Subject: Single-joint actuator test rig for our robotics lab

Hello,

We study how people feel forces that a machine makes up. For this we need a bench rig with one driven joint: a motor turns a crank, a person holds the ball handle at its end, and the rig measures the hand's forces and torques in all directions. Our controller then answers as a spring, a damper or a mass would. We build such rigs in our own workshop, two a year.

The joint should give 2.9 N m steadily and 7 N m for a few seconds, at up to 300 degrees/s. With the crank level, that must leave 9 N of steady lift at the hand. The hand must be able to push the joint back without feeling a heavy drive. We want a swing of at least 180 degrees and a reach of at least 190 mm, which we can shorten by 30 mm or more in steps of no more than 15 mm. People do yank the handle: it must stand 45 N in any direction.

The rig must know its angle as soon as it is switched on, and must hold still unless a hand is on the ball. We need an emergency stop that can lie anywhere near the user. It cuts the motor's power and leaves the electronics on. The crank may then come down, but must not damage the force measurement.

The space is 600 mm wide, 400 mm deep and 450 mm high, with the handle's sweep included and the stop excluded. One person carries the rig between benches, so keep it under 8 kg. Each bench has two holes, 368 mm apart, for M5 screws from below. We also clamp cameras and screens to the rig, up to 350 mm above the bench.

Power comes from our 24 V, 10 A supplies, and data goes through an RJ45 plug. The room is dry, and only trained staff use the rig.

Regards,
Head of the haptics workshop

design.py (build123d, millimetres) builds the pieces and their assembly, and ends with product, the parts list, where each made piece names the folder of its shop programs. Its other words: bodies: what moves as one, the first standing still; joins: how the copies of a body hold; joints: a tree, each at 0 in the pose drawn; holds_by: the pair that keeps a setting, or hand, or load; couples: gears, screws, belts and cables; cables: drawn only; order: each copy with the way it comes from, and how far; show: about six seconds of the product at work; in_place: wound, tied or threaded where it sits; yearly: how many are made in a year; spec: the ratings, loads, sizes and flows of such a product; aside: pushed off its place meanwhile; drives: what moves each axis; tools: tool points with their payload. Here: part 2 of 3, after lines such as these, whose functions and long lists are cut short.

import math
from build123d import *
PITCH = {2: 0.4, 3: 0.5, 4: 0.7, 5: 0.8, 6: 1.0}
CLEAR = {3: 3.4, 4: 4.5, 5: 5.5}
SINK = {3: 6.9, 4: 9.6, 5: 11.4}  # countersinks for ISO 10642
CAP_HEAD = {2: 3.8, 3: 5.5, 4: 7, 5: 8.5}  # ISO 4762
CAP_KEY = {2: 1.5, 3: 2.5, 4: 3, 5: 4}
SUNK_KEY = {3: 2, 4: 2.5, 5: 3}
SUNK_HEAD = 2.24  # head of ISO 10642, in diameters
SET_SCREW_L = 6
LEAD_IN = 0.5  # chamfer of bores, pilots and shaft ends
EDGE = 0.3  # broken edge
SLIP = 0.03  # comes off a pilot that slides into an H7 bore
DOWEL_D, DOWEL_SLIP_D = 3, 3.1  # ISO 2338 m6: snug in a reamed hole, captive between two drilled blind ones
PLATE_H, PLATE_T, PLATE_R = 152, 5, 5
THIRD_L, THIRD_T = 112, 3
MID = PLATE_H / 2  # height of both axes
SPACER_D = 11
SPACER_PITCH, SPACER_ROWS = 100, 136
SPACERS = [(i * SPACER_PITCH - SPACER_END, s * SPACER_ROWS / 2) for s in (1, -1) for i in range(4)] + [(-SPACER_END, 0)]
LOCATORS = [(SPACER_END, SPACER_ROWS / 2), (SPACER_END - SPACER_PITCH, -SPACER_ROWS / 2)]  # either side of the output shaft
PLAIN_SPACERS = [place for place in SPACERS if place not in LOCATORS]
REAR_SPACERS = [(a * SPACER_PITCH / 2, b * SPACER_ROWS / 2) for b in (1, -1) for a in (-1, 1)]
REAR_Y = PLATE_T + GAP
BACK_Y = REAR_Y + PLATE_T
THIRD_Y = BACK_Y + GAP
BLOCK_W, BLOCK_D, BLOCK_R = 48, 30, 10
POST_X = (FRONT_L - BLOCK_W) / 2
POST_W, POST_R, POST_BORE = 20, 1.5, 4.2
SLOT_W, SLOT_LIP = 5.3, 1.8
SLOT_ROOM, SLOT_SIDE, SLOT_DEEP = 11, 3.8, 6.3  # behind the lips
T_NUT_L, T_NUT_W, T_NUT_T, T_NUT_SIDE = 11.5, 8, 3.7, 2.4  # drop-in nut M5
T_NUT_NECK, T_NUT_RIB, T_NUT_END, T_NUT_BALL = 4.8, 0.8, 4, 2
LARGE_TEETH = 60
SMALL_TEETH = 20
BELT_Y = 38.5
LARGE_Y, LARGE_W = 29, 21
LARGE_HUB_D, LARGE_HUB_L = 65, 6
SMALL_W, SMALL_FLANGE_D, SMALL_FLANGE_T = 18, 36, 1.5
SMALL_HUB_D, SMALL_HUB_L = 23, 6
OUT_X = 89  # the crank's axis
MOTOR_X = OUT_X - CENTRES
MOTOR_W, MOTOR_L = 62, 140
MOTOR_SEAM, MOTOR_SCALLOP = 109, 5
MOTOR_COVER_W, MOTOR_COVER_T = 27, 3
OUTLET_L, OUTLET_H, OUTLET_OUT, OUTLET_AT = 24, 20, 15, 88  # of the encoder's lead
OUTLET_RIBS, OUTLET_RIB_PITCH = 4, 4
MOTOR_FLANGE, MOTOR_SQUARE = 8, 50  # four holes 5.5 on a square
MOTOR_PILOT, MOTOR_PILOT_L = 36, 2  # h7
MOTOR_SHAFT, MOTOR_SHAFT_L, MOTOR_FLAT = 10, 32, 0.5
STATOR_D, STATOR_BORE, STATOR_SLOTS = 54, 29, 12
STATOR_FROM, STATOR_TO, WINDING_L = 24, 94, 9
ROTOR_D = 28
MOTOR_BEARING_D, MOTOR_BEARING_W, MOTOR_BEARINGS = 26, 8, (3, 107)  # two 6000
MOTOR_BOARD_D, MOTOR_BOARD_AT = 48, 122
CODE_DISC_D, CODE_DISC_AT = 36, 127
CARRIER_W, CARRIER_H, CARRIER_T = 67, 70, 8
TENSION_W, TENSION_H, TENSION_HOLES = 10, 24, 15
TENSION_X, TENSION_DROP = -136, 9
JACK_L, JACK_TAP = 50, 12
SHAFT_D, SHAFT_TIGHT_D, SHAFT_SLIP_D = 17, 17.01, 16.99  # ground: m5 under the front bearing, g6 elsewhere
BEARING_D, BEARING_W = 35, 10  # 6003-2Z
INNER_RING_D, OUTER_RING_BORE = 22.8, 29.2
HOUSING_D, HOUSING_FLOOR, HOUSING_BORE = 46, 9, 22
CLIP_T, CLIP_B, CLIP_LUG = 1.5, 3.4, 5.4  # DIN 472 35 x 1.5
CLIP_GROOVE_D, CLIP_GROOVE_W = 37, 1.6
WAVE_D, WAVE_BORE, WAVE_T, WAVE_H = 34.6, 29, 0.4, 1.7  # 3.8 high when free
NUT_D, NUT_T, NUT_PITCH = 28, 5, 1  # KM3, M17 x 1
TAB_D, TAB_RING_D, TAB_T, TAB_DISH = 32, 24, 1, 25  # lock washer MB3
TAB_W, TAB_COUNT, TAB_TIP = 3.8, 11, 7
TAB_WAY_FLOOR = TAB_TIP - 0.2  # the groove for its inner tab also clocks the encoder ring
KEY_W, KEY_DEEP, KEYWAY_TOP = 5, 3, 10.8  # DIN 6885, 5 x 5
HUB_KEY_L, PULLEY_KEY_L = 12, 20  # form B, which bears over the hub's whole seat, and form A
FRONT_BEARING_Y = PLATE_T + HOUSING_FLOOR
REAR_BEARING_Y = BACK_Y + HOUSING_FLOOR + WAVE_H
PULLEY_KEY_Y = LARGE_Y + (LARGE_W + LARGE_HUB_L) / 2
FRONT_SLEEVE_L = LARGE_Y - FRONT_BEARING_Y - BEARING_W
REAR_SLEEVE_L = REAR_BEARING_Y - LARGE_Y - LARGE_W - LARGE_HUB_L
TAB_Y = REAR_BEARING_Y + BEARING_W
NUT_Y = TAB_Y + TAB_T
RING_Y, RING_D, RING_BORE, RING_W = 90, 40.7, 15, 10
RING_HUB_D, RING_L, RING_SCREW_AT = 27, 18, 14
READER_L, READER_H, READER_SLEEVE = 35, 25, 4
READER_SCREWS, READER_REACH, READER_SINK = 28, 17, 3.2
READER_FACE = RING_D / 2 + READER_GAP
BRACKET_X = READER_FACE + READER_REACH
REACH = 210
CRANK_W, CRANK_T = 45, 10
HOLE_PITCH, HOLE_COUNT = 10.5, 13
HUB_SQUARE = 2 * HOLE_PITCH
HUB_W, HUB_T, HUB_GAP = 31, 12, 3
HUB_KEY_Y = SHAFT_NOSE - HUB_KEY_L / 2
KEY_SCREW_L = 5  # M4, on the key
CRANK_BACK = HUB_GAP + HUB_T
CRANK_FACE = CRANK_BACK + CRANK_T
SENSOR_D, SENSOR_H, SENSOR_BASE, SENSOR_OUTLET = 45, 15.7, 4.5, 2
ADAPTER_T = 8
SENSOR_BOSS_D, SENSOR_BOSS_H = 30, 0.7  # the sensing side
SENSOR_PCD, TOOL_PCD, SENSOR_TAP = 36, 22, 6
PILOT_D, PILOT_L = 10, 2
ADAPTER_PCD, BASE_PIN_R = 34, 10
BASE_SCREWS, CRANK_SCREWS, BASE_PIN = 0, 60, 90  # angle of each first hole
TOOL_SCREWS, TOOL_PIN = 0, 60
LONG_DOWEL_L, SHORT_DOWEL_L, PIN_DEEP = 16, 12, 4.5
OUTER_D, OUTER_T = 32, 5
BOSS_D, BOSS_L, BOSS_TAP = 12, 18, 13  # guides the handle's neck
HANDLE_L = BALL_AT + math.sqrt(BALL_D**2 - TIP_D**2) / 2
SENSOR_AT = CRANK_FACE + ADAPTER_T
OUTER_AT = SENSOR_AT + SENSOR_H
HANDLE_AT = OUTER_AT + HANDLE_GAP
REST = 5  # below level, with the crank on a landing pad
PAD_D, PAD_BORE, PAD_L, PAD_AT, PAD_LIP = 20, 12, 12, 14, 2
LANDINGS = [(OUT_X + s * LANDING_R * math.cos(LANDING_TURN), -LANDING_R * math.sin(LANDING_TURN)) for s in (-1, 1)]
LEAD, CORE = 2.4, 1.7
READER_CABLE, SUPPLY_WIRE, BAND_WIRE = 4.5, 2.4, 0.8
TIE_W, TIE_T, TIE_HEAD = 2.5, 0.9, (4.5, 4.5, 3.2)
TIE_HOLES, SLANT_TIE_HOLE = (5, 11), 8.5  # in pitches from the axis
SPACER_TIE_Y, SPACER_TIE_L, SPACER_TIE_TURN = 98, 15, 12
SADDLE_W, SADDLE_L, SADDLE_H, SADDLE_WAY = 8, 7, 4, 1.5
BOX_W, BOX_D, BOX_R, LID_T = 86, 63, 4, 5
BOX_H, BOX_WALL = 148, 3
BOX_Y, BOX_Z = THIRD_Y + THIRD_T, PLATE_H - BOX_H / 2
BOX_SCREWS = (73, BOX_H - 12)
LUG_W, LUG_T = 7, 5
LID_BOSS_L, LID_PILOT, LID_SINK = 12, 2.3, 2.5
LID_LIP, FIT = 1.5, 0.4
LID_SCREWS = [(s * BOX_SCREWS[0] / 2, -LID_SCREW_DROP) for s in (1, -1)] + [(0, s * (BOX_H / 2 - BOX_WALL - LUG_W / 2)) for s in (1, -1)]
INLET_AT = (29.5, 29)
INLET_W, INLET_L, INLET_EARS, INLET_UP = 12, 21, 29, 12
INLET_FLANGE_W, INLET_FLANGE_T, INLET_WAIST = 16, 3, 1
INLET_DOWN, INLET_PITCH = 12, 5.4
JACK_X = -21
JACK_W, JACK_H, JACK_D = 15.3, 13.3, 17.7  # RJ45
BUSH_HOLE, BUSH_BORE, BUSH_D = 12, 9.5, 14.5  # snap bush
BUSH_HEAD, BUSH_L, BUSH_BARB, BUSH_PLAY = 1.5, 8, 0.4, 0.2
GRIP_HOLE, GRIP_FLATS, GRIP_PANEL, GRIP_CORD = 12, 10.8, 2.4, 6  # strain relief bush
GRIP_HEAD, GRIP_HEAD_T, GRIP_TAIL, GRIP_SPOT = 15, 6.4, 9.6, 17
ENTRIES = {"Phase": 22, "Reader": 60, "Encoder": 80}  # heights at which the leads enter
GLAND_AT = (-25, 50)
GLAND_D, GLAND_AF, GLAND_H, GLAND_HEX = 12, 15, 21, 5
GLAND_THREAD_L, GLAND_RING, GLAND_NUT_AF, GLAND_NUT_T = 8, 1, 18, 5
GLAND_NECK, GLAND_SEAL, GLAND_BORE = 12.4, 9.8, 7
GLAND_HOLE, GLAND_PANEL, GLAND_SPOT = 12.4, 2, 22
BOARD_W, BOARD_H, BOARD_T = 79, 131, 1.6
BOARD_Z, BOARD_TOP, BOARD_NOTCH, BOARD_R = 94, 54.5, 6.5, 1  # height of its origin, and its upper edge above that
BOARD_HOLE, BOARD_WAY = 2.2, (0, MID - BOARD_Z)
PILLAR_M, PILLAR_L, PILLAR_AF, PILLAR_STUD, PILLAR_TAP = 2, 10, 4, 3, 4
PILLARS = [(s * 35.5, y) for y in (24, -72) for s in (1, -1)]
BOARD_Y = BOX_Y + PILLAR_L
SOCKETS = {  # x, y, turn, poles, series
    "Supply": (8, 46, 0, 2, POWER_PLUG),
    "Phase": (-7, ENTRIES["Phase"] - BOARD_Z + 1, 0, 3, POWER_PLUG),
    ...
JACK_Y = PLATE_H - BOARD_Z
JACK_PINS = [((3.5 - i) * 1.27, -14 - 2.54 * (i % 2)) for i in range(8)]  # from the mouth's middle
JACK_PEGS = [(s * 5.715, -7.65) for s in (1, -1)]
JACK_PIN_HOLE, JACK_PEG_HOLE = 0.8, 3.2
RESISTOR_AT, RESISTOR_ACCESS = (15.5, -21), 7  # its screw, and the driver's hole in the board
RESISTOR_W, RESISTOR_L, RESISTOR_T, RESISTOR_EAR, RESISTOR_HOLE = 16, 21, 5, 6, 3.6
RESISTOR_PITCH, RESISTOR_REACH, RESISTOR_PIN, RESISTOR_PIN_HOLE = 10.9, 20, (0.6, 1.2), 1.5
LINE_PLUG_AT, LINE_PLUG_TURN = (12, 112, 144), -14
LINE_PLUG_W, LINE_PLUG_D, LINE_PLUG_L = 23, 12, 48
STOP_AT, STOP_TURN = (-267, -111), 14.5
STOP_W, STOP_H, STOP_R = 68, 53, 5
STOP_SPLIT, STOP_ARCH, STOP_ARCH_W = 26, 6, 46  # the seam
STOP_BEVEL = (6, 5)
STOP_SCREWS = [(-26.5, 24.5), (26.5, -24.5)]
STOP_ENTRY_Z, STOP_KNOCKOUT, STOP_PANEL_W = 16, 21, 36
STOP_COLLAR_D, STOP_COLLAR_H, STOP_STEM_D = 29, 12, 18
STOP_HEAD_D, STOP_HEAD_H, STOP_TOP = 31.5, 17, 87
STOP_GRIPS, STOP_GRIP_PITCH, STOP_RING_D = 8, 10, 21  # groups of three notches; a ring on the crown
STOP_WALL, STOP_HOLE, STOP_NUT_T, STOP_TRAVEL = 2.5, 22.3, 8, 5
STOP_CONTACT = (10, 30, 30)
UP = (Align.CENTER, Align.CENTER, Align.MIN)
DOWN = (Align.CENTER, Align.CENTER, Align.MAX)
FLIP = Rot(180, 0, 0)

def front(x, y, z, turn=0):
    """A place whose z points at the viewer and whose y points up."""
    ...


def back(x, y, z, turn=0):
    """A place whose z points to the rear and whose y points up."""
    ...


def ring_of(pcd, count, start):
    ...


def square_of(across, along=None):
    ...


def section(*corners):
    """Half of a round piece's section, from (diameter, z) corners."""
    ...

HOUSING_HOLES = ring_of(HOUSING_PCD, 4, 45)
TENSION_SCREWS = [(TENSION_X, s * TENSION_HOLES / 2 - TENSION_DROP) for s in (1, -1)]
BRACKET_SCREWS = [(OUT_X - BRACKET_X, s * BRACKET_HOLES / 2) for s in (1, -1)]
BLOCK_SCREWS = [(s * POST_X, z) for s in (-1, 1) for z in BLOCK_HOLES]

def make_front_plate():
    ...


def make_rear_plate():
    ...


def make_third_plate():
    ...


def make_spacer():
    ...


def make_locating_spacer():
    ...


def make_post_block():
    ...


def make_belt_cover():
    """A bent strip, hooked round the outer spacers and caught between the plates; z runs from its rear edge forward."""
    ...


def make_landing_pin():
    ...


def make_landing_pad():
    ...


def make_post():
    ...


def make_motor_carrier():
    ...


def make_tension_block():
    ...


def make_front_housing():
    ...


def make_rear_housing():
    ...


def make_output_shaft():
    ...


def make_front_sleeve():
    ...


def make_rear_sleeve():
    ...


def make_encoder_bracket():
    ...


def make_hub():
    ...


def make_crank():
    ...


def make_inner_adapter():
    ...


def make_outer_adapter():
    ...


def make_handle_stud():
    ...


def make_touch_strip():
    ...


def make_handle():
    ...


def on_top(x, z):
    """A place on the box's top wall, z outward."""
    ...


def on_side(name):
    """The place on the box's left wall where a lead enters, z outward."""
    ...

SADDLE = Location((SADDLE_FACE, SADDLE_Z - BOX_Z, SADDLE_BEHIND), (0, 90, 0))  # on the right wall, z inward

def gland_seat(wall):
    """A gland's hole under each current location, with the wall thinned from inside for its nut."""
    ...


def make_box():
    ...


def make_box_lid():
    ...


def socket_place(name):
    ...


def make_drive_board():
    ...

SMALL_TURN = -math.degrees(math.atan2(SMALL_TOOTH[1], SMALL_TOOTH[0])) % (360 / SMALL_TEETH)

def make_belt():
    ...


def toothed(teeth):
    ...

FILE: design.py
def make_large_pulley():
    with BuildPart() as pulley:
        extrude(toothed(LARGE_TEETH), LARGE_W)
        Cylinder(LARGE_HUB_D / 2, LARGE_W + LARGE_HUB_L, align=UP)
        Hole(SHAFT_D / 2)
        Box(KEY_W, KEYWAY_TOP, LARGE_W + LARGE_HUB_L, align=(Align.CENTER, Align.MIN, Align.MIN), mode=Mode.SUBTRACT)
    return pulley.part


SMALL_SCREW_AT = SMALL_W / 2 + SMALL_FLANGE_T + SMALL_HUB_L / 2
RADIAL = [Rot(-90, 0, 0), Rot(0, 90, 0)]  # two set screws, along y and x


def make_small_pulley():
    with BuildPart() as pulley:
        extrude(toothed(SMALL_TEETH), SMALL_W / 2, both=True)
        with Locations(*[(0, 0, s * (SMALL_W + SMALL_FLANGE_T) / 2) for s in (1, -1)]):
            Cylinder(SMALL_FLANGE_D / 2, SMALL_FLANGE_T)
        with Locations((0, 0, SMALL_SCREW_AT)):
            Cylinder(SMALL_HUB_D / 2, SMALL_HUB_L)
            with Locations(*RADIAL):
                Cylinder(4 / 2, SMALL_HUB_D, align=UP, mode=Mode.SUBTRACT)
        Hole(MOTOR_SHAFT / 2)
    return pulley.part


# ======== Bought: motor; z runs from its flange to the rear


def make_motor_case():
    with BuildPart() as case:
        with BuildSketch():
            RectangleRounded(MOTOR_W, MOTOR_W, 3)
        extrude(amount=MOTOR_FLANGE)
        with BuildSketch() as body:
            Rectangle(MOTOR_W, MOTOR_W)
            with Locations(*square_of(MOTOR_SQUARE + 2 * MOTOR_SCALLOP)):  # a key reaches the flange's screws along the corners
                RectangleRounded(4 * MOTOR_SCALLOP, 4 * MOTOR_SCALLOP, MOTOR_SCALLOP, mode=Mode.SUBTRACT)
            fillet([v for v in body.vertices() if max(abs(v.X), abs(v.Y)) > MOTOR_W / 2 - EDGE], 1.5)
        extrude(amount=MOTOR_L)
        with BuildSketch(Plane.XY.offset(MOTOR_SEAM)):  # seam of the rear cap
            Rectangle(MOTOR_W, MOTOR_W)
            Rectangle(MOTOR_W - 1, MOTOR_W - 1, mode=Mode.SUBTRACT)
        extrude(amount=0.6, mode=Mode.SUBTRACT)
        with Locations((0, 0, MOTOR_L)):
            Box(MOTOR_COVER_W, MOTOR_W, MOTOR_COVER_T, align=UP)
        with BuildSketch(Plane((-MOTOR_W / 2, 0, OUTLET_AT), (0, 0, 1), (0, 1, 0))):  # outlet of the encoder lead
            RectangleRounded(OUTLET_L, 2 * OUTLET_OUT, 8)
            Rectangle(OUTLET_L, OUTLET_OUT, align=(Align.CENTER, Align.MIN), mode=Mode.SUBTRACT)
        extrude(amount=OUTLET_H / 2, both=True)
        with Locations((-MOTOR_W / 2, 0, OUTLET_AT)):
            for i in range(OUTLET_RIBS):
                with Locations((0, 0, (i - (OUTLET_RIBS - 1) / 2) * OUTLET_RIB_PITCH)):
                    Box(OUTLET_OUT - 3, OUTLET_H + 1, 1.5, align=(Align.MAX, Align.CENTER, Align.CENTER))
        Cylinder((MOTOR_PILOT - SLIP) / 2, MOTOR_PILOT_L, align=DOWN)
        with Locations(*square_of(MOTOR_SQUARE)):
            Hole(CLEAR[5] / 2, MOTOR_FLANGE)
        first, second = MOTOR_BEARINGS
        way, room_from, room_to = MOTOR_SHAFT + 4, first + MOTOR_BEARING_W, second + MOTOR_BEARING_W + 2
        room = [
            (0, -MOTOR_PILOT_L), (way, -MOTOR_PILOT_L), (way, first), (MOTOR_BEARING_D, first), (MOTOR_BEARING_D, room_from),
            (STATOR_D, room_from), (STATOR_D, second), (MOTOR_BEARING_D, second), (MOTOR_BEARING_D, room_to - 2), (way, room_to - 2), (way, room_to),
            (MOTOR_BOARD_D, room_to), (MOTOR_BOARD_D, MOTOR_L - 3), (0, MOTOR_L - 3),
        ]
        revolve(section(*room).faces(), Axis.Z, mode=Mode.SUBTRACT)
    return case.part


def make_motor_stator():
    with BuildPart() as stator:
        with BuildSketch(Plane.XY.offset(STATOR_FROM)):
            Circle(STATOR_D / 2)
            Circle(STATOR_BORE / 2, mode=Mode.SUBTRACT)
            with PolarLocations(STATOR_BORE / 2, STATOR_SLOTS):
                Rectangle(3, 1.5, mode=Mode.SUBTRACT)
        extrude(amount=STATOR_TO - STATOR_FROM)
        with BuildSketch(Plane.XZ):  # the windings' ends
            with Locations(*[((STATOR_D + STATOR_BORE) / 4, z) for z in (STATOR_FROM, STATOR_TO)]):
                RectangleRounded((STATOR_D - STATOR_BORE) / 2 - 4, 2 * WINDING_L, 3)
        revolve(axis=Axis.Z)
    return stator.part


def make_motor_bearings():
    with BuildPart() as bearings:
        with Locations(*[(0, 0, z) for z in MOTOR_BEARINGS]):
            Cylinder(MOTOR_BEARING_D / 2, MOTOR_BEARING_W, align=UP)
            Cylinder(MOTOR_SHAFT / 2 + SLIP, MOTOR_BEARING_W, align=UP, mode=Mode.SUBTRACT)
    return bearings.part


def make_motor_sensor_board():
    with BuildPart() as board:
        with Locations((0, 0, MOTOR_BOARD_AT)):
            Cylinder(MOTOR_BOARD_D / 2, BOARD_T, align=UP)
            Hole(MOTOR_SHAFT)
        with Locations((0, 0, MOTOR_BOARD_AT + BOARD_T)):
            with PolarLocations(CODE_DISC_D / 2 - 3, 4):  # three Hall sensors and the optical reader
                Box(4, 5, 2.4, align=UP)
    return board.part


def make_motor_rotor():
    shaft, inner, outer = MOTOR_SHAFT - 0.01, MOTOR_BEARINGS[0] + MOTOR_BEARING_W + 0.05, MOTOR_BEARINGS[1] - 0.05
    with BuildPart() as rotor:
        outline = [
            (0, -MOTOR_SHAFT_L), (shaft - 2 * LEAD_IN, -MOTOR_SHAFT_L), (shaft, LEAD_IN - MOTOR_SHAFT_L), (shaft, inner), (shaft + 3, inner), (shaft + 3, STATOR_FROM),
            (ROTOR_D, STATOR_FROM), (ROTOR_D, STATOR_TO), (shaft + 3, STATOR_TO), (shaft + 3, outer), (shaft, outer),
            (shaft, CODE_DISC_AT), (CODE_DISC_D, CODE_DISC_AT), (CODE_DISC_D, CODE_DISC_AT + 1), (0, CODE_DISC_AT + 1),
        ]
        revolve(section(*outline).faces(), Axis.Z)
        with Locations((0, MOTOR_SHAFT / 2 - MOTOR_FLAT, -MOTOR_SHAFT_L)):
            Box(MOTOR_SHAFT, MOTOR_SHAFT, MOTOR_SHAFT_L - 5, align=(Align.CENTER, Align.MIN, Align.MIN), mode=Mode.SUBTRACT)
    return rotor.part


# ======== Bought: bearings, encoder, force sensor


def make_inner_ring():
    with BuildPart() as ring:
        Cylinder(INNER_RING_D / 2, BEARING_W, align=UP)
        Hole(SHAFT_D / 2)
    return ring.part


def make_outer_ring():
    shield = INNER_RING_D + 0.1
    with BuildPart() as ring:
        half = [(BEARING_D, 0), (OUTER_RING_BORE, 0), (OUTER_RING_BORE, EDGE), (shield, EDGE)]
        revolve(section(*half, *[(d, BEARING_W - z) for d, z in reversed(half)]).faces(), Axis.Z)
    return ring.part


def make_circlip():
    lug_r = CLIP_GROOVE_D / 2 - CLIP_LUG / 2
    with BuildPart() as clip:
        with BuildSketch():
            Circle(CLIP_GROOVE_D / 2)
            with Locations((0, -0.2 * CLIP_B)):
                Circle(CLIP_GROOVE_D / 2 - 0.8 * CLIP_B, mode=Mode.SUBTRACT)
            with PolarLocations(lug_r - EDGE, 2, 250, 80):
                Circle(CLIP_LUG / 2)
                Circle(1.25, mode=Mode.SUBTRACT)
            Rectangle(CLIP_LUG + 1, CLIP_GROOVE_D, align=(Align.CENTER, Align.MAX), mode=Mode.SUBTRACT)
        extrude(amount=CLIP_T)
    return clip.part


def make_wave_washer():
    wave = (WAVE_H - WAVE_T) / 2
    heights = [wave + wave * math.cos(math.radians(30 * i)) for i in range(36)]  # three waves
    rims = [Edge.make_spline([(x, y, z) for (x, y), z in zip(ring_of(d, 36, 0), heights)], periodic=True) for d in (WAVE_BORE, WAVE_D)]
    with BuildPart() as washer:
        extrude(Face.make_surface_from_curves(*rims), amount=WAVE_T, dir=(0, 0, 1))
    return washer.part


def make_locknut():
    with BuildPart() as nut:
        revolve(section((SHAFT_D, 0), (NUT_D - 4, 0), (NUT_D, 1.2), (NUT_D, NUT_T), (SHAFT_D, NUT_T)).faces(), Axis.Z)
        with PolarLocations(NUT_D / 2, 4):
            Box(4, 4, NUT_T, align=UP, mode=Mode.SUBTRACT)
    return nut.part


def make_lock_washer():
    rise = (TAB_D - TAB_RING_D) / 2 * math.tan(math.radians(TAB_DISH))
    with BuildPart() as washer:
        dish = [(0, 0), (TAB_RING_D, 0), (TAB_D, rise)]
        revolve(section(*dish, *[(d, z + TAB_T) for d, z in reversed(dish)]).faces(), Axis.Z)
        with BuildSketch():
            Circle(TAB_RING_D / 2)
            with PolarLocations(TAB_RING_D / 2, TAB_COUNT - 1, 360 / TAB_COUNT, 360 - 360 / TAB_COUNT):
                Rectangle(TAB_D - TAB_RING_D, TAB_W)
            Circle(SHAFT_D / 2, mode=Mode.SUBTRACT)
            with Locations((0, TAB_TIP)):
                Rectangle(TAB_W, 2 * TAB_T, align=(Align.CENTER, Align.MIN))
        extrude(amount=rise + TAB_T, mode=Mode.INTERSECT)
        with Locations((TAB_RING_D / 2, 0)):  # one tab is bent into a slot of the nut
            Box(2 * TAB_T, TAB_W, TAB_T, align=UP)
            Box(TAB_T, TAB_W, (TAB_D - TAB_RING_D) / 2, align=(Align.MIN, Align.CENTER, Align.MIN))
    return washer.part


def make_pulley_key():
    with BuildPart() as key:
        with BuildSketch():
            SlotOverall(PULLEY_KEY_L, KEY_W)
        extrude(amount=KEY_W)
    return key.part


def make_hub_key():
    with BuildPart() as key:
        Box(HUB_KEY_L, KEY_W, KEY_W, align=UP)
    return key.part


def make_encoder_ring():
    with BuildPart() as ring:
        Cylinder(RING_D / 2, RING_W, align=UP)
        Cylinder(RING_HUB_D / 2, RING_L, align=UP)
        chamfer(ring.edges().group_by(Axis.Z)[-1], LEAD_IN)
        Hole(RING_BORE / 2)
        with Locations((0, 0, RING_SCREW_AT)), Locations(*RADIAL):
            Cylinder(4 / 2, RING_HUB_D, align=UP, mode=Mode.SUBTRACT)
    return ring.part


def make_encoder_reader():
    with BuildPart() as reader:
        with Locations((READER_FACE, 0, 0)):
            Box(READER_H, READER_L, RING_W, align=(Align.MIN, Align.CENTER, Align.MIN))
        fillet(reader.edges().filter_by(Axis.Z), 1.5)
        for wide, deep in ((CLEAR[3], RING_W), (5.8, READER_SINK)):  # slots, to set the air gap
            with BuildSketch(Plane.XY.offset(RING_W)):
                with Locations(*[(BRACKET_X, s * READER_SCREWS / 2) for s in (1, -1)]):
                    SlotCenterToCenter(2, wide)
            extrude(amount=-deep, mode=Mode.SUBTRACT)
        with Locations(Location((READER_FACE + READER_H, 0, RING_W / 2), (0, 90, 0))):
            Cylinder(READER_CABLE / 2 + 1.2, READER_SLEEVE, align=UP)
    return reader.part


def make_force_sensor():
    top = SENSOR_H - SENSOR_BOSS_H
    with BuildPart() as sensor:
        seam = [(SENSOR_D, SENSOR_BASE - EDGE), (SENSOR_D - 2 * EDGE, SENSOR_BASE), (SENSOR_D, SENSOR_BASE + EDGE)]
        outline = [(SENSOR_D - 2 * EDGE, 0), (SENSOR_D, EDGE), *seam, (SENSOR_D, top), (SENSOR_BOSS_D, top), (SENSOR_BOSS_D, SENSOR_H)]
        revolve(section((PILOT_D, 0), *outline, (PILOT_D, SENSOR_H)).faces(), Axis.Z)
        with BuildSketch(Plane.XY.offset(SENSOR_TAP + 2)):  # room round the three gauged beams
            Circle(SENSOR_D / 2 - 2.5)
            Circle(SENSOR_BOSS_D / 2, mode=Mode.SUBTRACT)
            with PolarLocations(SENSOR_PCD / 2, 3):
                Rectangle(SENSOR_D / 4, 3, mode=Mode.SUBTRACT)
        extrude(amount=SENSOR_BASE, mode=Mode.SUBTRACT)
        with Locations(Location((1 - SENSOR_D / 2, 0, SENSOR_BASE / 2), (0, -90, 0))):
            Cylinder(SENSOR_BASE / 2 - EDGE, SENSOR_OUTLET + 1, align=UP)
        for z, pcd, screws, pin_r, pin in ((0, SENSOR_PCD, BASE_SCREWS, BASE_PIN_R, BASE_PIN), (SENSOR_H, TOOL_PCD, TOOL_SCREWS, TOOL_PCD / 2, TOOL_PIN)):
            with Locations((0, 0, z)):
                with PolarLocations(pcd / 2, 3, screws):
                    Hole(3 / 2, SENSOR_TAP + LEAD_IN)
                with PolarLocations(pin_r, 1, pin):
                    Hole(DOWEL_SLIP_D / 2, PIN_DEEP)
    return sensor.part


# ======== Bought: electrics


def hexagon(across_flats, z):
    with BuildSketch(Plane.XY.offset(z), mode=Mode.PRIVATE) as six:
        RegularPolygon(across_flats / 2, 6, major_radius=False)
    return six.sketch


def nut_blank(across_flats, z, height):
    """A hexagon whose upper corners are turned off."""
    with BuildPart(mode=Mode.PRIVATE) as blank:
        with Locations((0, 0, z)):
            Cylinder(0.578 * across_flats, height, align=UP)
        chamfer(blank.faces().sort_by(Axis.Z)[-1].edges(), 0.05 * across_flats)
        extrude(hexagon(across_flats, z), height, mode=Mode.INTERSECT)
    return blank.part


def make_gland_body():
    top, end, way = 0.66 * GLAND_H, GLAND_RING - GLAND_THREAD_L, GLAND_BORE + 0.8
    with BuildPart() as body:
        add(nut_blank(GLAND_AF, GLAND_RING, GLAND_HEX - GLAND_RING))
        stub = [(GLAND_D - 1.4, end), (GLAND_D, end + 0.7), (GLAND_D, GLAND_RING + 0.5)]
        revolve(section((0, end), *stub, (GLAND_NECK, GLAND_RING + 0.5), (GLAND_NECK, top), (0, top)).faces(), Axis.Z)
        revolve(section((0, end), (way, end), (way, GLAND_HEX), (GLAND_SEAL, GLAND_HEX), (GLAND_SEAL, top), (0, top)).faces(), Axis.Z, mode=Mode.SUBTRACT)
    return body.part


def make_gland_seal():
    outside, top = GLAND_SEAL - 0.1, 0.93 * GLAND_H
    with BuildPart() as seal:
        revolve(section((GLAND_BORE, GLAND_HEX), (outside, GLAND_HEX), (outside, 0.7 * GLAND_H), (GLAND_BORE + 1.2, top), (GLAND_BORE, top)).faces(), Axis.Z)
        with BuildSketch():  # the sealing ring under the hexagon
            Circle(GLAND_AF / 2)
            Circle(GLAND_D / 2 + 0.1, mode=Mode.SUBTRACT)
        extrude(amount=GLAND_RING)
    return seal.part


def make_gland_dome():
    low, mouth, wide = GLAND_HEX + 1, GLAND_BORE + 1.4, 0.48 * GLAND_AF
    with BuildPart() as dome:
        add(nut_blank(GLAND_AF, low, 0.64 * GLAND_H - low))
        with BuildSketch(Plane.XZ):
            with BuildLine():
                side = Polyline((mouth / 2 + 0.5, GLAND_H), (0, GLAND_H), (0, low), (wide, low), (wide, 0.7 * GLAND_H))
                RadiusArc(side @ 1, side @ 0, -0.42 * GLAND_AF)
            make_face()
        revolve(axis=Axis.Z)
        cone = [(GLAND_NECK + 0.1, 0.67 * GLAND_H), (GLAND_SEAL, 0.7 * GLAND_H + 0.1), (mouth, 0.93 * GLAND_H)]  # squeezes the seal
        revolve(section((0, low), (GLAND_NECK + 0.1, low), *cone, (mouth, GLAND_H), (0, GLAND_H)).faces(), Axis.Z, mode=Mode.SUBTRACT)
    return dome.part


def make_gland_nut():
    with BuildPart() as nut:
        add(nut_blank(GLAND_NUT_AF, GLAND_PANEL, GLAND_NUT_T), rotation=(180, 0, 0))
        Hole(GLAND_D / 2 + 0.05)
    return nut.part


def make_snap_bush(panel):
    body, catch = BUSH_HOLE - 0.1, -panel - BUSH_PLAY
    with BuildPart() as bush:
        head = [(BUSH_D - 1, BUSH_HEAD), (BUSH_D, BUSH_HEAD - LEAD_IN), (BUSH_D, 0)]
        outside = head + [(body, 0), (body, catch), (BUSH_HOLE + 2 * BUSH_BARB, catch), (body - LEAD_IN, -BUSH_L)]
        revolve(section((BUSH_BORE, -BUSH_L), (BUSH_BORE, BUSH_HEAD - LEAD_IN), (BUSH_BORE + 1, BUSH_HEAD), *outside).faces(), Axis.Z)
        with PolarLocations(BUSH_HOLE / 2, 6):  # slits between the fingers
            Box(BUSH_HOLE / 2, 1.2, BUSH_L, align=DOWN, mode=Mode.SUBTRACT)
    return bush.part


def make_relief_bush():
    catch = GRIP_PANEL + 0.1
    with BuildPart() as bush:
        Cylinder(GRIP_HOLE / 2 - 0.1, catch, align=DOWN)
        with Locations((0, 0, -GRIP_TAIL)):
            Cone(GRIP_HOLE / 2 - 0.9, GRIP_HOLE / 2 + 0.5, GRIP_TAIL - catch, align=UP)  # snaps behind the wall
        Box(2 * GRIP_HOLE, GRIP_FLATS - 0.2, 2 * GRIP_TAIL, mode=Mode.INTERSECT)
        with BuildSketch():
            Circle(GRIP_HEAD / 2)
            Rectangle(GRIP_HEAD, GRIP_FLATS + 2.4, mode=Mode.INTERSECT)
        extrude(amount=GRIP_HEAD_T)
        fillet(bush.faces().sort_by(Axis.Z)[-1].edges(), 0.8)
        Hole(GRIP_CORD / 2)
        for y, z in ((0.5, -GRIP_TAIL), (-0.5, -0.35 * GRIP_TAIL), (0.5, 0.4 * GRIP_HEAD_T)):  # the ridges between these kink and hold the cord
            with Locations((0, y, z)):
                Cylinder(GRIP_CORD / 2, 0.4 * GRIP_TAIL, align=UP, mode=Mode.SUBTRACT)
        Box(2 * GRIP_HOLE, EDGE, GRIP_TAIL, align=DOWN, mode=Mode.SUBTRACT)  # two halves, hinged at one side of the head
        Box(GRIP_HEAD, EDGE, GRIP_HEAD_T, align=(Align.MAX, Align.CENTER, Align.MIN), mode=Mode.SUBTRACT)
    return bush.part


def make_inlet():
    barb, catch = 0.7, -BOX_WALL - EDGE
    with BuildPart() as inlet:
        with BuildSketch():
            RectangleRounded(INLET_W + 1, INLET_L, 2)
            with GridLocations(INLET_W + 1, INLET_PITCH, 2, 2):  # flutes between the poles
                Circle(INLET_WAIST, mode=Mode.SUBTRACT)
        extrude(amount=INLET_UP)
        with BuildSketch():  # the flange with its two ears
            RectangleRounded(INLET_FLANGE_W, INLET_L + 2, 2)
            RectangleRounded(INLET_W - 3, INLET_EARS, 1)
        extrude(amount=INLET_FLANGE_T)
        with BuildSketch():
            Rectangle(INLET_W - 5, INLET_L)
            Rectangle(INLET_W, INLET_L - 5)
        extrude(amount=-INLET_DOWN)
        for s in (1, -1):  # latch arms that snap under the wall
            with BuildSketch(Plane.YZ):
                Polygon((s * INLET_L / 2, catch), (s * (INLET_L / 2 + barb), catch), (s * INLET_L / 2, catch - 4), align=None)
            extrude(amount=(INLET_W - 5) / 2, both=True)
            with Locations((0, s * (INLET_L / 2 - 1.5), -2)):
                Box(INLET_W - 5, 1, 2 * (INLET_DOWN - 2), mode=Mode.SUBTRACT)
        with Locations((0, 0, INLET_UP)), GridLocations(0, INLET_PITCH, 1, 3):
            Hole(2.2, INLET_UP - 3)
            Cylinder(1.05, INLET_UP - 2, align=DOWN)
    return inlet.part


def make_network_jack():
    with BuildPart() as jack:
        Box(JACK_W, JACK_D, JACK_H, align=(Align.CENTER, Align.MAX, Align.MIN))
        with BuildSketch(Plane.XZ):  # mouth for an 8P8C plug, latch toward the board
            for wide, low in ((11.9, 4.6), (6.3, 2.8), (4.1, 1.4)):
                with Locations((0, low)):
                    Rectangle(wide, JACK_H - 1.6 - low, align=(Align.CENTER, Align.MIN))
        extrude(amount=JACK_D - 4, mode=Mode.SUBTRACT)
        with Locations(*JACK_PINS):
            Cylinder(JACK_PIN_HOLE / 2 - 0.1, 3, align=DOWN)
        with Locations(*JACK_PEGS):
            Cylinder(JACK_PEG_HOLE / 2 - 0.05, 3, align=DOWN)
    return jack.part


def make_brake_resistor():
    thick, wide = RESISTOR_PIN
    with BuildPart() as resistor:
        with Locations((-RESISTOR_EAR, 0)):
            Box(RESISTOR_L, RESISTOR_W, RESISTOR_T, align=(Align.MIN, Align.CENTER, Align.MIN))
        Hole(RESISTOR_HOLE / 2)
        with Locations((RESISTOR_REACH, 0, RESISTOR_T / 2)), GridLocations(0, RESISTOR_PITCH, 1, 2):  # pins, bent up through the board
            Box(RESISTOR_REACH, wide, thick, align=(Align.MAX, Align.CENTER, Align.MIN))
            Box(thick, wide, PILLAR_L + BOARD_T - 1, align=UP)
    return resistor.part


def plug_outline(name, wall):
    """A socket's outline less its wall; the two cut corners key the plug."""
    *_, poles, series = SOCKETS[name]
    with BuildSketch(mode=Mode.PRIVATE) as outline:
        with Locations((0, (series["back"] - series["front"]) / 2)):
            Rectangle((poles - 1) * series["pitch"] + 2 * (series["ends"] - wall), series["back"] + series["front"] - 2 * wall)
        chamfer(outline.vertices().group_by(Axis.Y)[0], series["wall"])
    return outline.sketch


def make_socket(name):
    *_, poles, series = SOCKETS[name]
    with BuildPart() as socket:
        extrude(plug_outline(name, 0), series["high"])
        extrude(Pos(0, 0, 2) * plug_outline(name, series["wall"]), series["high"], mode=Mode.SUBTRACT)
        with GridLocations(series["pitch"], 0, poles, 1):
            Cylinder(series["pin"] / 2, series["tail"], align=DOWN)
    return socket.part


def make_plug(name):
    *_, poles, series = SOCKETS[name]
    with BuildPart() as plug:
        extrude(Pos(0, 0, 2) * plug_outline(name, series["wall"]), series["high"] - 2)
        extrude(Pos(0, 0, series["high"]) * plug_outline(name, 0), series["top"] - series["high"])
    return plug.part


def make_line_plug():
    with BuildPart() as plug:
        Box(LINE_PLUG_W, LINE_PLUG_D, LINE_PLUG_L, align=DOWN)
        fillet(plug.edges().filter_by(Axis.Z), 1)
        Box(LINE_PLUG_W - 2, LINE_PLUG_D - 2, 5, align=DOWN, mode=Mode.SUBTRACT)
        with Locations((LINE_PLUG_W / 2, 0, -10)):  # latch
            Box(4.5, LINE_PLUG_D - 4, LINE_PLUG_L / 2, align=(Align.MIN, Align.CENTER, Align.MAX))
            Box(3, LINE_PLUG_D - 4, LINE_PLUG_L / 4, align=(Align.MIN, Align.CENTER, Align.MAX), mode=Mode.SUBTRACT)
    return plug.part


def make_pillar():
    undercut = 1.5 * PITCH[PILLAR_M]
    with BuildPart() as pillar:
        Cylinder(0.59 * PILLAR_AF, PILLAR_L, align=UP)
        chamfer(pillar.edges().filter_by(GeomType.CIRCLE), 0.08 * PILLAR_AF)
        extrude(Rot(0, 0, 30) * hexagon(PILLAR_AF, 0), PILLAR_L, mode=Mode.INTERSECT)
        with Locations((0, 0, PILLAR_L)):
            Hole(PILLAR_M / 2, PILLAR_TAP)
        Cylinder(PILLAR_M / 2 - 0.65 * PITCH[PILLAR_M], undercut, align=DOWN)
        with Locations((0, 0, -undercut)):
            Cylinder(PILLAR_M / 2, PILLAR_STUD - undercut, align=DOWN)
        chamfer(pillar.edges().group_by(Axis.Z)[0], EDGE)
    return pillar.part


def make_crank_tie(holes_apart):
    """A tie through two of the crank's holes and round the leads behind it."""
    half = holes_apart / 2 - math.sqrt(CLEAR[4] ** 2 - TIE_W**2) / 2
    side = [(half, 0), (half, -CRANK_T), (LEAD + LEAD_IN, -CRANK_T - LEAD - EDGE)]
    loop = [(-y, z) for y, z in side] + side[::-1]
    with BuildPart() as tie:
        with BuildSketch(Plane.YZ):
            Polygon(*loop, align=None)
            offset(amount=TIE_T)
            Polygon(*loop, align=None, mode=Mode.SUBTRACT)
        extrude(amount=TIE_W / 2, both=True)
        with Locations((0, -half, 0)):
            Box(*TIE_HEAD, align=UP)
    return tie.part


def make_lead_tie():
    """A tie under the saddle's bridge and round both leads."""
    side = [(SADDLE_W / 2, SADDLE_WAY - SADDLE_H), (SADDLE_W / 2, 0), (LEAD + LEAD_IN, LEAD)]
    loop = side + [(-x, z) for x, z in reversed(side)]
    with BuildPart() as tie:
        with BuildSketch(Plane.XZ):
            Polygon(*loop, align=None)
            offset(amount=TIE_T)
            Polygon(*loop, align=None, mode=Mode.SUBTRACT)
        extrude(amount=TIE_W / 2, both=True)
        with Locations((0, 0, LEAD)):
            Box(*TIE_HEAD, align=UP)
    return tie.part


def make_spacer_tie():
    with BuildPart() as tie:
        with BuildSketch():
            with Locations((SPACER_TIE_L / 2, 0)):
                SlotCenterToCenter(SPACER_TIE_L, SPACER_D + 2 * TIE_T)
                SlotCenterToCenter(SPACER_TIE_L, SPACER_D, mode=Mode.SUBTRACT)
        extrude(amount=TIE_W / 2, both=True)
        with Locations(Location((0, -SPACER_D / 2, 0), (90, 0, 0))):
            Box(*TIE_HEAD, align=UP)
    return tie.part


# ======== Bought: stop box

STOP_INLET = Location((0, STOP_W / 2, STOP_ENTRY_Z), (-90, 0, 0))


def stop_shell():
    with BuildPart() as shell:
        with BuildSketch():
            RectangleRounded(STOP_W, STOP_W, STOP_R)
        extrude(amount=STOP_H)
        with BuildSketch(Plane.YZ):  # the lid's bevelled front edge
            Polygon((-STOP_W / 2, STOP_H), (-STOP_W / 2, STOP_H - STOP_BEVEL[1]), (STOP_BEVEL[0] - STOP_W / 2, STOP_H), align=None)
        extrude(amount=STOP_W, both=True, mode=Mode.SUBTRACT)
        with BuildSketch(Plane.XY.offset(STOP_WALL)):
            RectangleRounded(STOP_W - 2 * STOP_WALL, STOP_W - 2 * STOP_BEVEL[0], STOP_R)
            with Locations(*STOP_SCREWS):
                Rectangle(14, 14, mode=Mode.SUBTRACT)
        extrude(amount=STOP_H - 2 * STOP_WALL, mode=Mode.SUBTRACT)
        with Locations(*[(x, y, STOP_H) for x, y in STOP_SCREWS]):
            CounterBoreHole(1.6, 3.6, 3, STOP_H - STOP_SPLIT / 2)
    return shell.part


def under_seam():
    """What lies below the seam, which arches over the cable entries."""
    with BuildSketch(Plane.XZ, mode=Mode.PRIVATE) as lower:
        with BuildLine():
            Polyline((-STOP_ARCH_W / 2, STOP_SPLIT), (-STOP_W, STOP_SPLIT), (-STOP_W, 0), (STOP_W, 0), (STOP_W, STOP_SPLIT), (STOP_ARCH_W / 2, STOP_SPLIT))
            ThreePointArc((STOP_ARCH_W / 2, STOP_SPLIT), (0, STOP_SPLIT + STOP_ARCH), (-STOP_ARCH_W / 2, STOP_SPLIT))
        make_face()
    return lower.sketch


def make_stop_base():
    with BuildPart() as base:
        add(stop_shell())
        extrude(under_seam(), STOP_W, both=True, mode=Mode.INTERSECT)
        with BuildSketch(Plane.XZ.offset(STOP_W / 2)):  # sunk panel round the knockout
            with Locations((0, STOP_ENTRY_Z / 2)):
                RectangleRounded(STOP_PANEL_W, STOP_ENTRY_Z + STOP_KNOCKOUT + 3, 12)
        extrude(amount=-0.8, mode=Mode.SUBTRACT)
        with BuildSketch(Plane.XZ.offset(STOP_W / 2)):
            with Locations((0, STOP_ENTRY_Z)):
                for d in (STOP_KNOCKOUT, STOP_KNOCKOUT - 6):
                    Circle(d / 2)
                    Circle(d / 2 - 0.8, mode=Mode.SUBTRACT)
                Rectangle(4, 1.5)
        extrude(amount=-2, mode=Mode.SUBTRACT)
        with Locations(STOP_INLET):
            gland_seat(STOP_BEVEL[0])
    return base.part


def make_stop_lid():
    with BuildPart() as lid:
        add(stop_shell())
        extrude(under_seam(), STOP_W, both=True, mode=Mode.SUBTRACT)
        with BuildSketch(Plane.XZ.offset(STOP_W / 2)):  # the shallow scoop above the arch
            with Locations((0, STOP_SPLIT)):
                Ellipse(STOP_W / 2 - STOP_R, STOP_H - STOP_SPLIT - 2 * STOP_BEVEL[1])
        extrude(amount=-0.6, mode=Mode.SUBTRACT)
        with Locations((0, 0, STOP_H)):
            Hole(STOP_HOLE / 2, 2 * STOP_WALL)
    return lid.part


def make_stop_screws():
    with BuildPart() as screws:
        with Locations(*[(x, y, STOP_H - 3) for x, y in STOP_SCREWS]):
            Cylinder(3.2, 2.4, align=UP)
            fillet(screws.edges().group_by(Axis.Z)[-1], 1.2)
            Cylinder(1.6, STOP_H - STOP_SPLIT + 5, align=DOWN)
            with Locations((0, 0, 2.4), Location((0, 0, 2.4), (0, 0, 90))):
                Box(3.8, 0.9, 3, mode=Mode.SUBTRACT)
    return screws.part


def make_stop_collar():
    under = STOP_H - STOP_WALL
    with BuildPart() as collar:
        outline = [
            (0, under - STOP_NUT_T), (STOP_COLLAR_D, under - STOP_NUT_T), (STOP_COLLAR_D, under), (STOP_HOLE - EDGE, under), (STOP_HOLE - EDGE, STOP_H),
            (STOP_COLLAR_D, STOP_H), (STOP_COLLAR_D, STOP_H + 5), (STOP_COLLAR_D - 4, STOP_H + 7), (STOP_COLLAR_D - 4, STOP_H + STOP_COLLAR_H),
            (STOP_STEM_D + 0.2, STOP_H + STOP_COLLAR_H), (STOP_STEM_D + 0.2, STOP_H - STOP_TRAVEL), (0, STOP_H - STOP_TRAVEL),
        ]
        revolve(section(*outline).faces(), Axis.Z)
    return collar.part


def make_stop_contact():
    with BuildPart() as contact:
        with Locations((0, 0, STOP_H - STOP_WALL - STOP_NUT_T)):
            Box(*STOP_CONTACT, align=DOWN)
    return contact.part

def make_stop_head():
    with BuildPart() as head:
        with Locations((0, 0, STOP_TOP)):
            Cylinder(STOP_HEAD_D / 2, STOP_HEAD_H, align=DOWN)
        fillet(head.edges().group_by(Axis.Z)[-1], 2.5)
        for notch in (-1, 0, 1):  # grip for the turn that releases it
            with Locations((0, 0, STOP_TOP - 3)), PolarLocations(STOP_HEAD_D / 2, STOP_GRIPS, notch * STOP_GRIP_PITCH):
                Cylinder(0.4, 3, align=DOWN, mode=Mode.SUBTRACT)
        with BuildSketch(Plane.XY.offset(STOP_TOP)):
            Circle(STOP_RING_D / 2)
            Circle(STOP_RING_D / 2 - 1, mode=Mode.SUBTRACT)
        extrude(amount=-EDGE, mode=Mode.SUBTRACT)
        with Locations((0, 0, STOP_H)):
            Cylinder(STOP_STEM_D / 2, STOP_TOP - STOP_H - 1, align=UP)
    return head.part


# ======== Bought: screws and pins


def shank(d, length):
    return [(d, PITCH[d] - length), (d - 2 * PITCH[d] * 0.7, -length), (0, -length)]


def make_cap_screw(d, length):
    with BuildPart() as screw:
        revolve(section((0, d), (CAP_HEAD[d] - d / 6, d), (CAP_HEAD[d], 0.9 * d), (CAP_HEAD[d], 0), (d, 0), *shank(d, length)).faces(), Axis.Z)
        extrude(hexagon(CAP_KEY[d], d), -0.55 * d, mode=Mode.SUBTRACT)
    return screw.part


def make_sunk_screw(d, length):
    with BuildPart() as screw:
        revolve(section((0, 0), (SUNK_HEAD * d, 0), (d, (1 - SUNK_HEAD) * d / 2), *shank(d, length)).faces(), Axis.Z)
        extrude(hexagon(SUNK_KEY[d], 0), -0.44 * d, mode=Mode.SUBTRACT)
    return screw.part


def make_set_screw(d, length):
    with BuildPart() as screw:
        revolve(section((0, 0), (d, 0), *shank(d, length)).faces(), Axis.Z)
        extrude(hexagon(d / 2, 0), -0.4 * length, mode=Mode.SUBTRACT)
    return screw.part


def make_lid_screw():
    with BuildPart() as screw:
        revolve(section((0, 2.4), (3.6, 2.4), (5.5, 1.4), (5.5, 0), (2.9, 0), (2.9, -7.2), (0.6, -9.5), (0, -9.5)).faces(), Axis.Z)
        with Locations((0, 0, 2.4), Location((0, 0, 2.4), (0, 0, 90))):
            Box(3, 0.7, 3, mode=Mode.SUBTRACT)
    return screw.part


def make_slot_nut():
    side = [(T_NUT_NECK / 2, T_NUT_RIB), (T_NUT_NECK / 2, 0), (T_NUT_W / 2, 0), (T_NUT_W / 2, -T_NUT_SIDE), (T_NUT_W / 2 - T_NUT_T + T_NUT_SIDE, -T_NUT_T)]
    with BuildPart() as nut:
        with BuildSketch(Plane.YZ.offset(-T_NUT_END)):
            Polygon(*[(-y, z) for y, z in side], *reversed(side), align=None)
        extrude(amount=T_NUT_L)
        with Locations((T_NUT_L - T_NUT_END - T_NUT_BALL / 2 - 0.6, 0, T_NUT_BALL / 2 + SLOT_LIP - SLOT_DEEP)):
            Sphere(T_NUT_BALL / 2)  # sprung against the slot's floor
        Hole(5 / 2)
    return nut.part


def make_dowel(length):
    with BuildPart() as pin:
        Cylinder(DOWEL_D / 2, length, align=UP)
        chamfer(pin.edges().filter_by(GeomType.CIRCLE), EDGE)
    return pin.part


def seated(d):
    """A countersunk screw's head lies just under the face."""
    return Pos(0, 0, (SUNK_HEAD * d - SINK[d]) / 2)


# ======== Places
AXIS = back(OUT_X, 0, MID)
SHAFT = back(OUT_X, 0, MID, -REST)
ARM = front(OUT_X, 0, MID, 180 + REST)
GRIP = ARM * Pos(REACH, 0, 0)
MOTOR = back(MOTOR_X, BACK_Y, MID)
PINION = back(MOTOR_X, BELT_Y, MID, SMALL_TURN)
BOX = back(OUT_X, BOX_Y, BOX_Z)
BOARD = back(OUT_X, BOARD_Y, BOARD_Z)
STOP = Location((*STOP_AT, 0), (0, 0, STOP_TURN))
GLANDS = [BOX * on_top(*GLAND_AT), STOP * STOP_INLET]
LINE_PLUG = Location(LINE_PLUG_AT, (0, 0, LINE_PLUG_TURN))
KEY_SEAT = Location(Plane((0, SHAFT_D / 2 - KEY_DEEP, 0), (0, 0, 1), (0, 1, 0)))

if __name__ == "__main__":
    spacer, locator, block, post, slot_nut = make_spacer(), make_locating_spacer(), make_post_block(), make_post(), make_slot_nut()
    inner_ring, outer_ring, bush, pillar, lid_screw = make_inner_ring(), make_outer_ring(), make_relief_bush(), make_pillar(), make_lid_screw()
    gland_body, gland_seal, gland_dome, gland_nut = make_gland_body(), make_gland_seal(), make_gland_dome(), make_gland_nut()
    crank_tie, slant_tie = make_crank_tie(HUB_SQUARE), make_crank_tie(math.hypot(HOLE_PITCH, HUB_SQUARE))
    set_screw = make_set_screw(4, SET_SCREW_L)
    landing_pin, landing_pad = make_landing_pin(), make_landing_pad()
    pinion_seats, ring_seats = (MOTOR_SHAFT / 2 - MOTOR_FLAT, MOTOR_SHAFT / 2), (TAB_WAY_FLOOR, RING_BORE / 2)
    cap = {size: make_cap_screw(*size) for size in ((5, 16), (5, 20), (4, 12), (4, JACK_L), (3, 12), (3, 8), (PILLAR_M, 4))}
    flat = {size: make_sunk_screw(*size) for size in ((5, 16), (5, 40), (4, 20), (4, 16), (3, 10), (3, 12))}
    assembly = Compound(children=[
        front(0, 0, MID) * make_front_plate(),  # Front plate-1
        front(0, REAR_Y, MID) * make_rear_plate(),  # Rear plate-1
        front(OUT_X, THIRD_Y, MID) * make_third_plate(),  # Third plate-1
        *[back(x, PLATE_T, MID + z) * spacer for x, z in PLAIN_SPACERS],  # Spacer
        *[back(x, PLATE_T, MID + z) * locator for x, z in LOCATORS],  # Locating spacer
        *[back(OUT_X + x, BACK_Y, MID + z) * spacer for x, z in REAR_SPACERS],  # Spacer
        *[front(x, 0, MID + z) * seated(5) * flat[5, 16] for x, z in SPACERS],  # Front screw
        *[back(x, PLATE_T, MID + z) * seated(5) * flat[5, 16] for x, z in LANDINGS],  # Front screw
        *[front(x, 0, MID + z) * landing_pin for x, z in LANDINGS],  # Landing pin
        *[front(x, -PAD_AT, MID + z) * landing_pad for x, z in LANDINGS],  # Landing pad
        front(0, REAR_Y - FIT / 2, MID) * make_belt_cover(),  # Belt cover-1
        *[back(x, BACK_Y, MID + z) * cap[5, 16] for x, z in SPACERS],  # Frame screw
        *[front(OUT_X + x, REAR_Y, MID + z) * cap[5, 16] for x, z in REAR_SPACERS],  # Frame screw
        *[back(OUT_X + x, BOX_Y, MID + z) * cap[5, 16] for x, z in REAR_SPACERS],  # Frame screw
        *[back(s * POST_X, PLATE_T, MID) * block for s in (-1, 1)],  # Post block
        *[Pos(s * POST_X, PLATE_T + BLOCK_D + POST_W / 2, 0) * post for s in (-1, 1)],  # Post
        *[front(x, PLATE_T + BLOCK_D + SLOT_LIP, MID + z, 90) * slot_nut for x, z in BLOCK_SCREWS],  # Slot nut
        *[front(x, 0, MID + z) * seated(5) * flat[5, 40] for x, z in BLOCK_SCREWS],  # Post screw
        MOTOR * make_motor_case(),  # Motor case-1
        MOTOR * make_motor_stator(),  # Motor stator-1
        MOTOR * make_motor_bearings(),  # Motor bearings-1
        MOTOR * make_motor_sensor_board(),  # Motor sensor board-1
        MOTOR * Rot(0, 0, SMALL_TURN) * make_motor_rotor(),  # Motor rotor-1
        front(MOTOR_X, REAR_Y - CARRIER_T, MID) * make_motor_carrier(),  # Motor carrier-1
        *[MOTOR * Pos(x, y, MOTOR_FLANGE) * cap[5, 20] for x, y in square_of(MOTOR_SQUARE)],  # Motor screw
        front(TENSION_X, REAR_Y - CARRIER_T, MID - TENSION_DROP) * make_tension_block(),  # Tension block-1
        *[back(x, BACK_Y, MID + z) * cap[4, 12] for x, z in TENSION_SCREWS],  # Bracket screw
        Location((TENSION_X - TENSION_W / 2, REAR_Y - CARRIER_T / 2, MID - TENSION_DROP), (0, -90, 0)) * cap[4, JACK_L],  # Tension screw-1
        PINION * make_small_pulley(),  # Small pulley-1
        *[PINION * Pos(0, 0, SMALL_SCREW_AT) * way * Pos(0, 0, r + SET_SCREW_L) * set_screw for way, r in zip(RADIAL, pinion_seats)],  # Set screw
        front(MOTOR_X, BELT_Y, MID) * make_belt(),  # Belt-1
        AXIS * Pos(0, 0, PLATE_T) * make_front_housing(),  # Front housing-1
        AXIS * Pos(0, 0, BACK_Y) * make_rear_housing(),  # Rear housing-1
        *[front(OUT_X + x, y, MID + z) * seated(3) * flat[3, 10] for y in (0, REAR_Y) for x, z in HOUSING_HOLES],  # Flange screw
        *[AXIS * Pos(0, 0, y) * outer_ring for y in (FRONT_BEARING_Y, REAR_BEARING_Y)],  # Bearing outer ring
        *[SHAFT * Pos(0, 0, y) * inner_ring for y in (FRONT_BEARING_Y, REAR_BEARING_Y)],  # Bearing inner ring
        AXIS * Pos(0, 0, FRONT_BEARING_Y + BEARING_W) * make_circlip(),  # Circlip-1
        AXIS * Pos(0, 0, BACK_Y + HOUSING_FLOOR) * make_wave_washer(),  # Wave washer-1
        SHAFT * make_output_shaft(),  # Output shaft-1
        SHAFT * Pos(0, 0, LARGE_Y - FRONT_SLEEVE_L) * make_front_sleeve(),  # Front sleeve-1
        SHAFT * Pos(0, 0, PULLEY_KEY_Y) * KEY_SEAT * make_pulley_key(),  # Pulley key-1
        SHAFT * Pos(0, 0, LARGE_Y) * make_large_pulley(),  # Large pulley-1
        SHAFT * Pos(0, 0, REAR_BEARING_Y - REAR_SLEEVE_L) * make_rear_sleeve(),  # Rear sleeve-1
        SHAFT * Pos(0, 0, TAB_Y) * make_lock_washer(),  # Lock washer-1
        SHAFT * Pos(0, 0, NUT_Y) * make_locknut(),  # Locknut-1
        SHAFT * Pos(0, 0, RING_Y) * make_encoder_ring(),  # Encoder ring-1
        *[SHAFT * Pos(0, 0, RING_Y + RING_SCREW_AT) * way * Pos(0, 0, r + SET_SCREW_L) * set_screw for way, r in zip(RADIAL, ring_seats)],  # Set screw
        AXIS * Pos(BRACKET_X, 0, BACK_Y) * make_encoder_bracket(),  # Encoder bracket-1
        *[front(x, REAR_Y, MID + z) * cap[4, 12] for x, z in BRACKET_SCREWS],  # Bracket screw
        AXIS * Pos(0, 0, RING_Y) * make_encoder_reader(),  # Encoder reader-1
        *[AXIS * Pos(BRACKET_X, s * READER_SCREWS / 2, RING_Y + RING_W - READER_SINK) * cap[3, 12] for s in (1, -1)],  # Reader screw
        SHAFT * Pos(0, 0, -HUB_KEY_Y) * KEY_SEAT * make_hub_key(),  # Hub key-1
        ARM * Pos(0, 0, CRANK_BACK) * make_hub(),  # Hub-1
        ARM * Location((0, -HUB_W / 2, HUB_KEY_Y), (90, 0, 0)) * make_set_screw(4, KEY_SCREW_L),  # Key screw-1
        ARM * Pos(0, 0, CRANK_FACE) * make_crank(),  # Crank-1
        *[ARM * Pos(x, y, CRANK_FACE) * seated(4) * flat[4, 20] for x, y in square_of(HUB_SQUARE)],  # Crank screw
        GRIP * Pos(0, 0, CRANK_FACE) * make_inner_adapter(),  # Inner adapter-1
        *[GRIP * Pos(x, y, CRANK_BACK) * FLIP * seated(4) * flat[4, 16] for x, y in ring_of(ADAPTER_PCD, 3, CRANK_SCREWS)],  # Adapter screw
        GRIP * Rot(0, 0, BASE_PIN) * Pos(BASE_PIN_R, 0, CRANK_FACE + (ADAPTER_T - LONG_DOWEL_L) / 2) * make_dowel(LONG_DOWEL_L),  # Long dowel-1
        GRIP * Pos(0, 0, SENSOR_AT) * make_force_sensor(),  # Force sensor-1
        *[GRIP * Pos(x, y, CRANK_FACE) * FLIP * seated(3) * flat[3, 12] for x, y in ring_of(SENSOR_PCD, 3, BASE_SCREWS)],  # Sensor screw
        GRIP * Pos(0, 0, OUTER_AT) * make_outer_adapter(),  # Outer adapter-1
        *[GRIP * Pos(x, y, OUTER_AT + OUTER_T) * seated(3) * flat[3, 10] for x, y in ring_of(TOOL_PCD, 3, TOOL_SCREWS)],  # Flange screw
        GRIP * Rot(0, 0, TOOL_PIN) * Pos(TOOL_PCD / 2, 0, OUTER_AT + (OUTER_T - SHORT_DOWEL_L) / 2) * make_dowel(SHORT_DOWEL_L),  # Short dowel-1
        GRIP * Pos(0, 0, OUTER_AT + OUTER_T + BOSS_L) * make_handle_stud(),  # Handle stud-1
        GRIP * Pos(0, 0, HANDLE_AT) * make_handle(),  # Handle-1
        GRIP * Pos(0, 0, HANDLE_AT) * make_touch_strip(),  # Touch strip-1
        GRIP * Pos(0, 0, HANDLE_AT + HANDLE_L) * seated(3) * flat[3, 10],  # Handle screw-1
        *[ARM * Pos(i * HOLE_PITCH, 0, CRANK_FACE) * crank_tie for i in TIE_HOLES],  # Crank tie
        ARM * Pos(SLANT_TIE_HOLE * HOLE_PITCH, 0, CRANK_FACE) * Rot(0, 0, math.degrees(math.atan2(HOLE_PITCH, HUB_SQUARE))) * slant_tie,  # Slant tie-1
        back(OUT_X - SPACER_PITCH / 2, SPACER_TIE_Y, MID + SPACER_ROWS / 2, SPACER_TIE_TURN) * make_spacer_tie(),  # Spacer tie-1
        LINE_PLUG * make_line_plug(),  # Motor line plug-1
        *[BOARD * Pos(x, y, -PILLAR_L) * pillar for x, y in PILLARS],  # Pillar
        BOARD * make_drive_board(),  # Drive board-1
        *[BOARD * Pos(x, y, BOARD_T) * cap[PILLAR_M, 4] for x, y in PILLARS],  # Board screw
        BOARD * Pos(*RESISTOR_AT, -PILLAR_L) * make_brake_resistor(),  # Brake resistor-1
        BOARD * Pos(*RESISTOR_AT, RESISTOR_T - PILLAR_L) * cap[3, 8],  # Resistor screw-1
        BOARD * Pos(JACK_X, JACK_Y, BOARD_T) * make_network_jack(),  # Network jack-1
        BOARD * socket_place("Supply") * make_socket("Supply"),  # Supply socket-1
        BOARD * socket_place("Supply") * make_plug("Supply"),  # Supply plug-1
        BOARD * socket_place("Phase") * make_socket("Phase"),  # Phase socket-1
        BOARD * socket_place("Phase") * make_plug("Phase"),  # Phase plug-1
        BOARD * socket_place("Stop") * make_socket("Stop"),  # Stop socket-1
        BOARD * socket_place("Stop") * make_plug("Stop"),  # Stop plug-1
        BOARD * socket_place("Sensor") * make_socket("Sensor"),  # Sensor socket-1
        BOARD * socket_place("Sensor") * make_plug("Sensor"),  # Sensor plug-1
        BOARD * socket_place("Grip") * make_socket("Grip"),  # Grip socket-1
        BOARD * socket_place("Grip") * make_plug("Grip"),  # Grip plug-1
        BOARD * socket_place("Reader") * make_socket("Reader"),  # Reader socket-1
        BOARD * socket_place("Reader") * make_plug("Reader"),  # Reader plug-1
        BOARD * socket_place("Encoder") * make_socket("Encoder"),  # Encoder socket-1
        BOARD * socket_place("Encoder") * make_plug("Encoder"),  # Encoder plug-1
        BOX * make_box(),  # Box-1
        *[BOX * Pos(x, y, LUG_T) * cap[3, 8] for x, y in square_of(*BOX_SCREWS)],  # Box screw
        BOX * on_top(*INLET_AT) * make_inlet(),  # Supply inlet-1
        *[place * gland_body for place in GLANDS],  # Gland body
        *[place * gland_seal for place in GLANDS],  # Gland seal
        *[place * gland_dome for place in GLANDS],  # Gland dome
        *[place * gland_nut for place in GLANDS],  # Gland nut
        AXIS * Pos(0, 0, BOX_Y) * make_snap_bush(THIRD_T),  # Snap bush-1
        BOARD * Pos(*BOARD_WAY, BOARD_T) * make_snap_bush(BOARD_T),  # Board bush-1
        BOX * SADDLE * make_lead_tie(),  # Lead tie-1
        *[BOX * on_side(name) * bush for name in ENTRIES],  # Relief bush
        BOX * Pos(0, 0, BOX_D) * make_box_lid(),  # Box lid-1
        *[BOX * Pos(x, y, BOX_D + LID_T - LID_SINK) * lid_screw for x, y in LID_SCREWS],  # Lid screw
        STOP * make_stop_base(),  # Stop base-1
        STOP * make_stop_lid(),  # Stop lid-1
        STOP * make_stop_screws(),  # Stop screws-1
        STOP * make_stop_collar(),  # Stop collar-1
        STOP * make_stop_contact(),  # Stop contact-1
        STOP * make_stop_head(),  # Stop head-1
    ])


# ======== Cable runs


def spot(place, x=0, y=0, z=0):
    return (place * Pos(x, y, z)).position


def bent(body, d, *corners, radius=None):
    """A run through corners, each rounded to that radius, or to a little over three diameters."""
    corners, radius = [Vector(c) for c in corners], radius or 3.1 * d
    run = [(corners[0], corners[1] - corners[0])]
    for before, corner, after in zip(corners, corners[1:], corners[2:]):
        a, b = (corner - before).normalized(), (after - corner).normalized()
        half = math.radians(a.get_angle(b)) / 2
        reach, bulge = radius * math.tan(half), radius / math.cos(half) - radius
        run += [(corner - a * reach, a), (corner + (b - a).normalized() * bulge, a + b), (corner + b * reach, b)]
    run.append((corners[-1], corners[-1] - corners[-2]))
    return [[body, list(p), list(way.normalized())] for p, way in run]
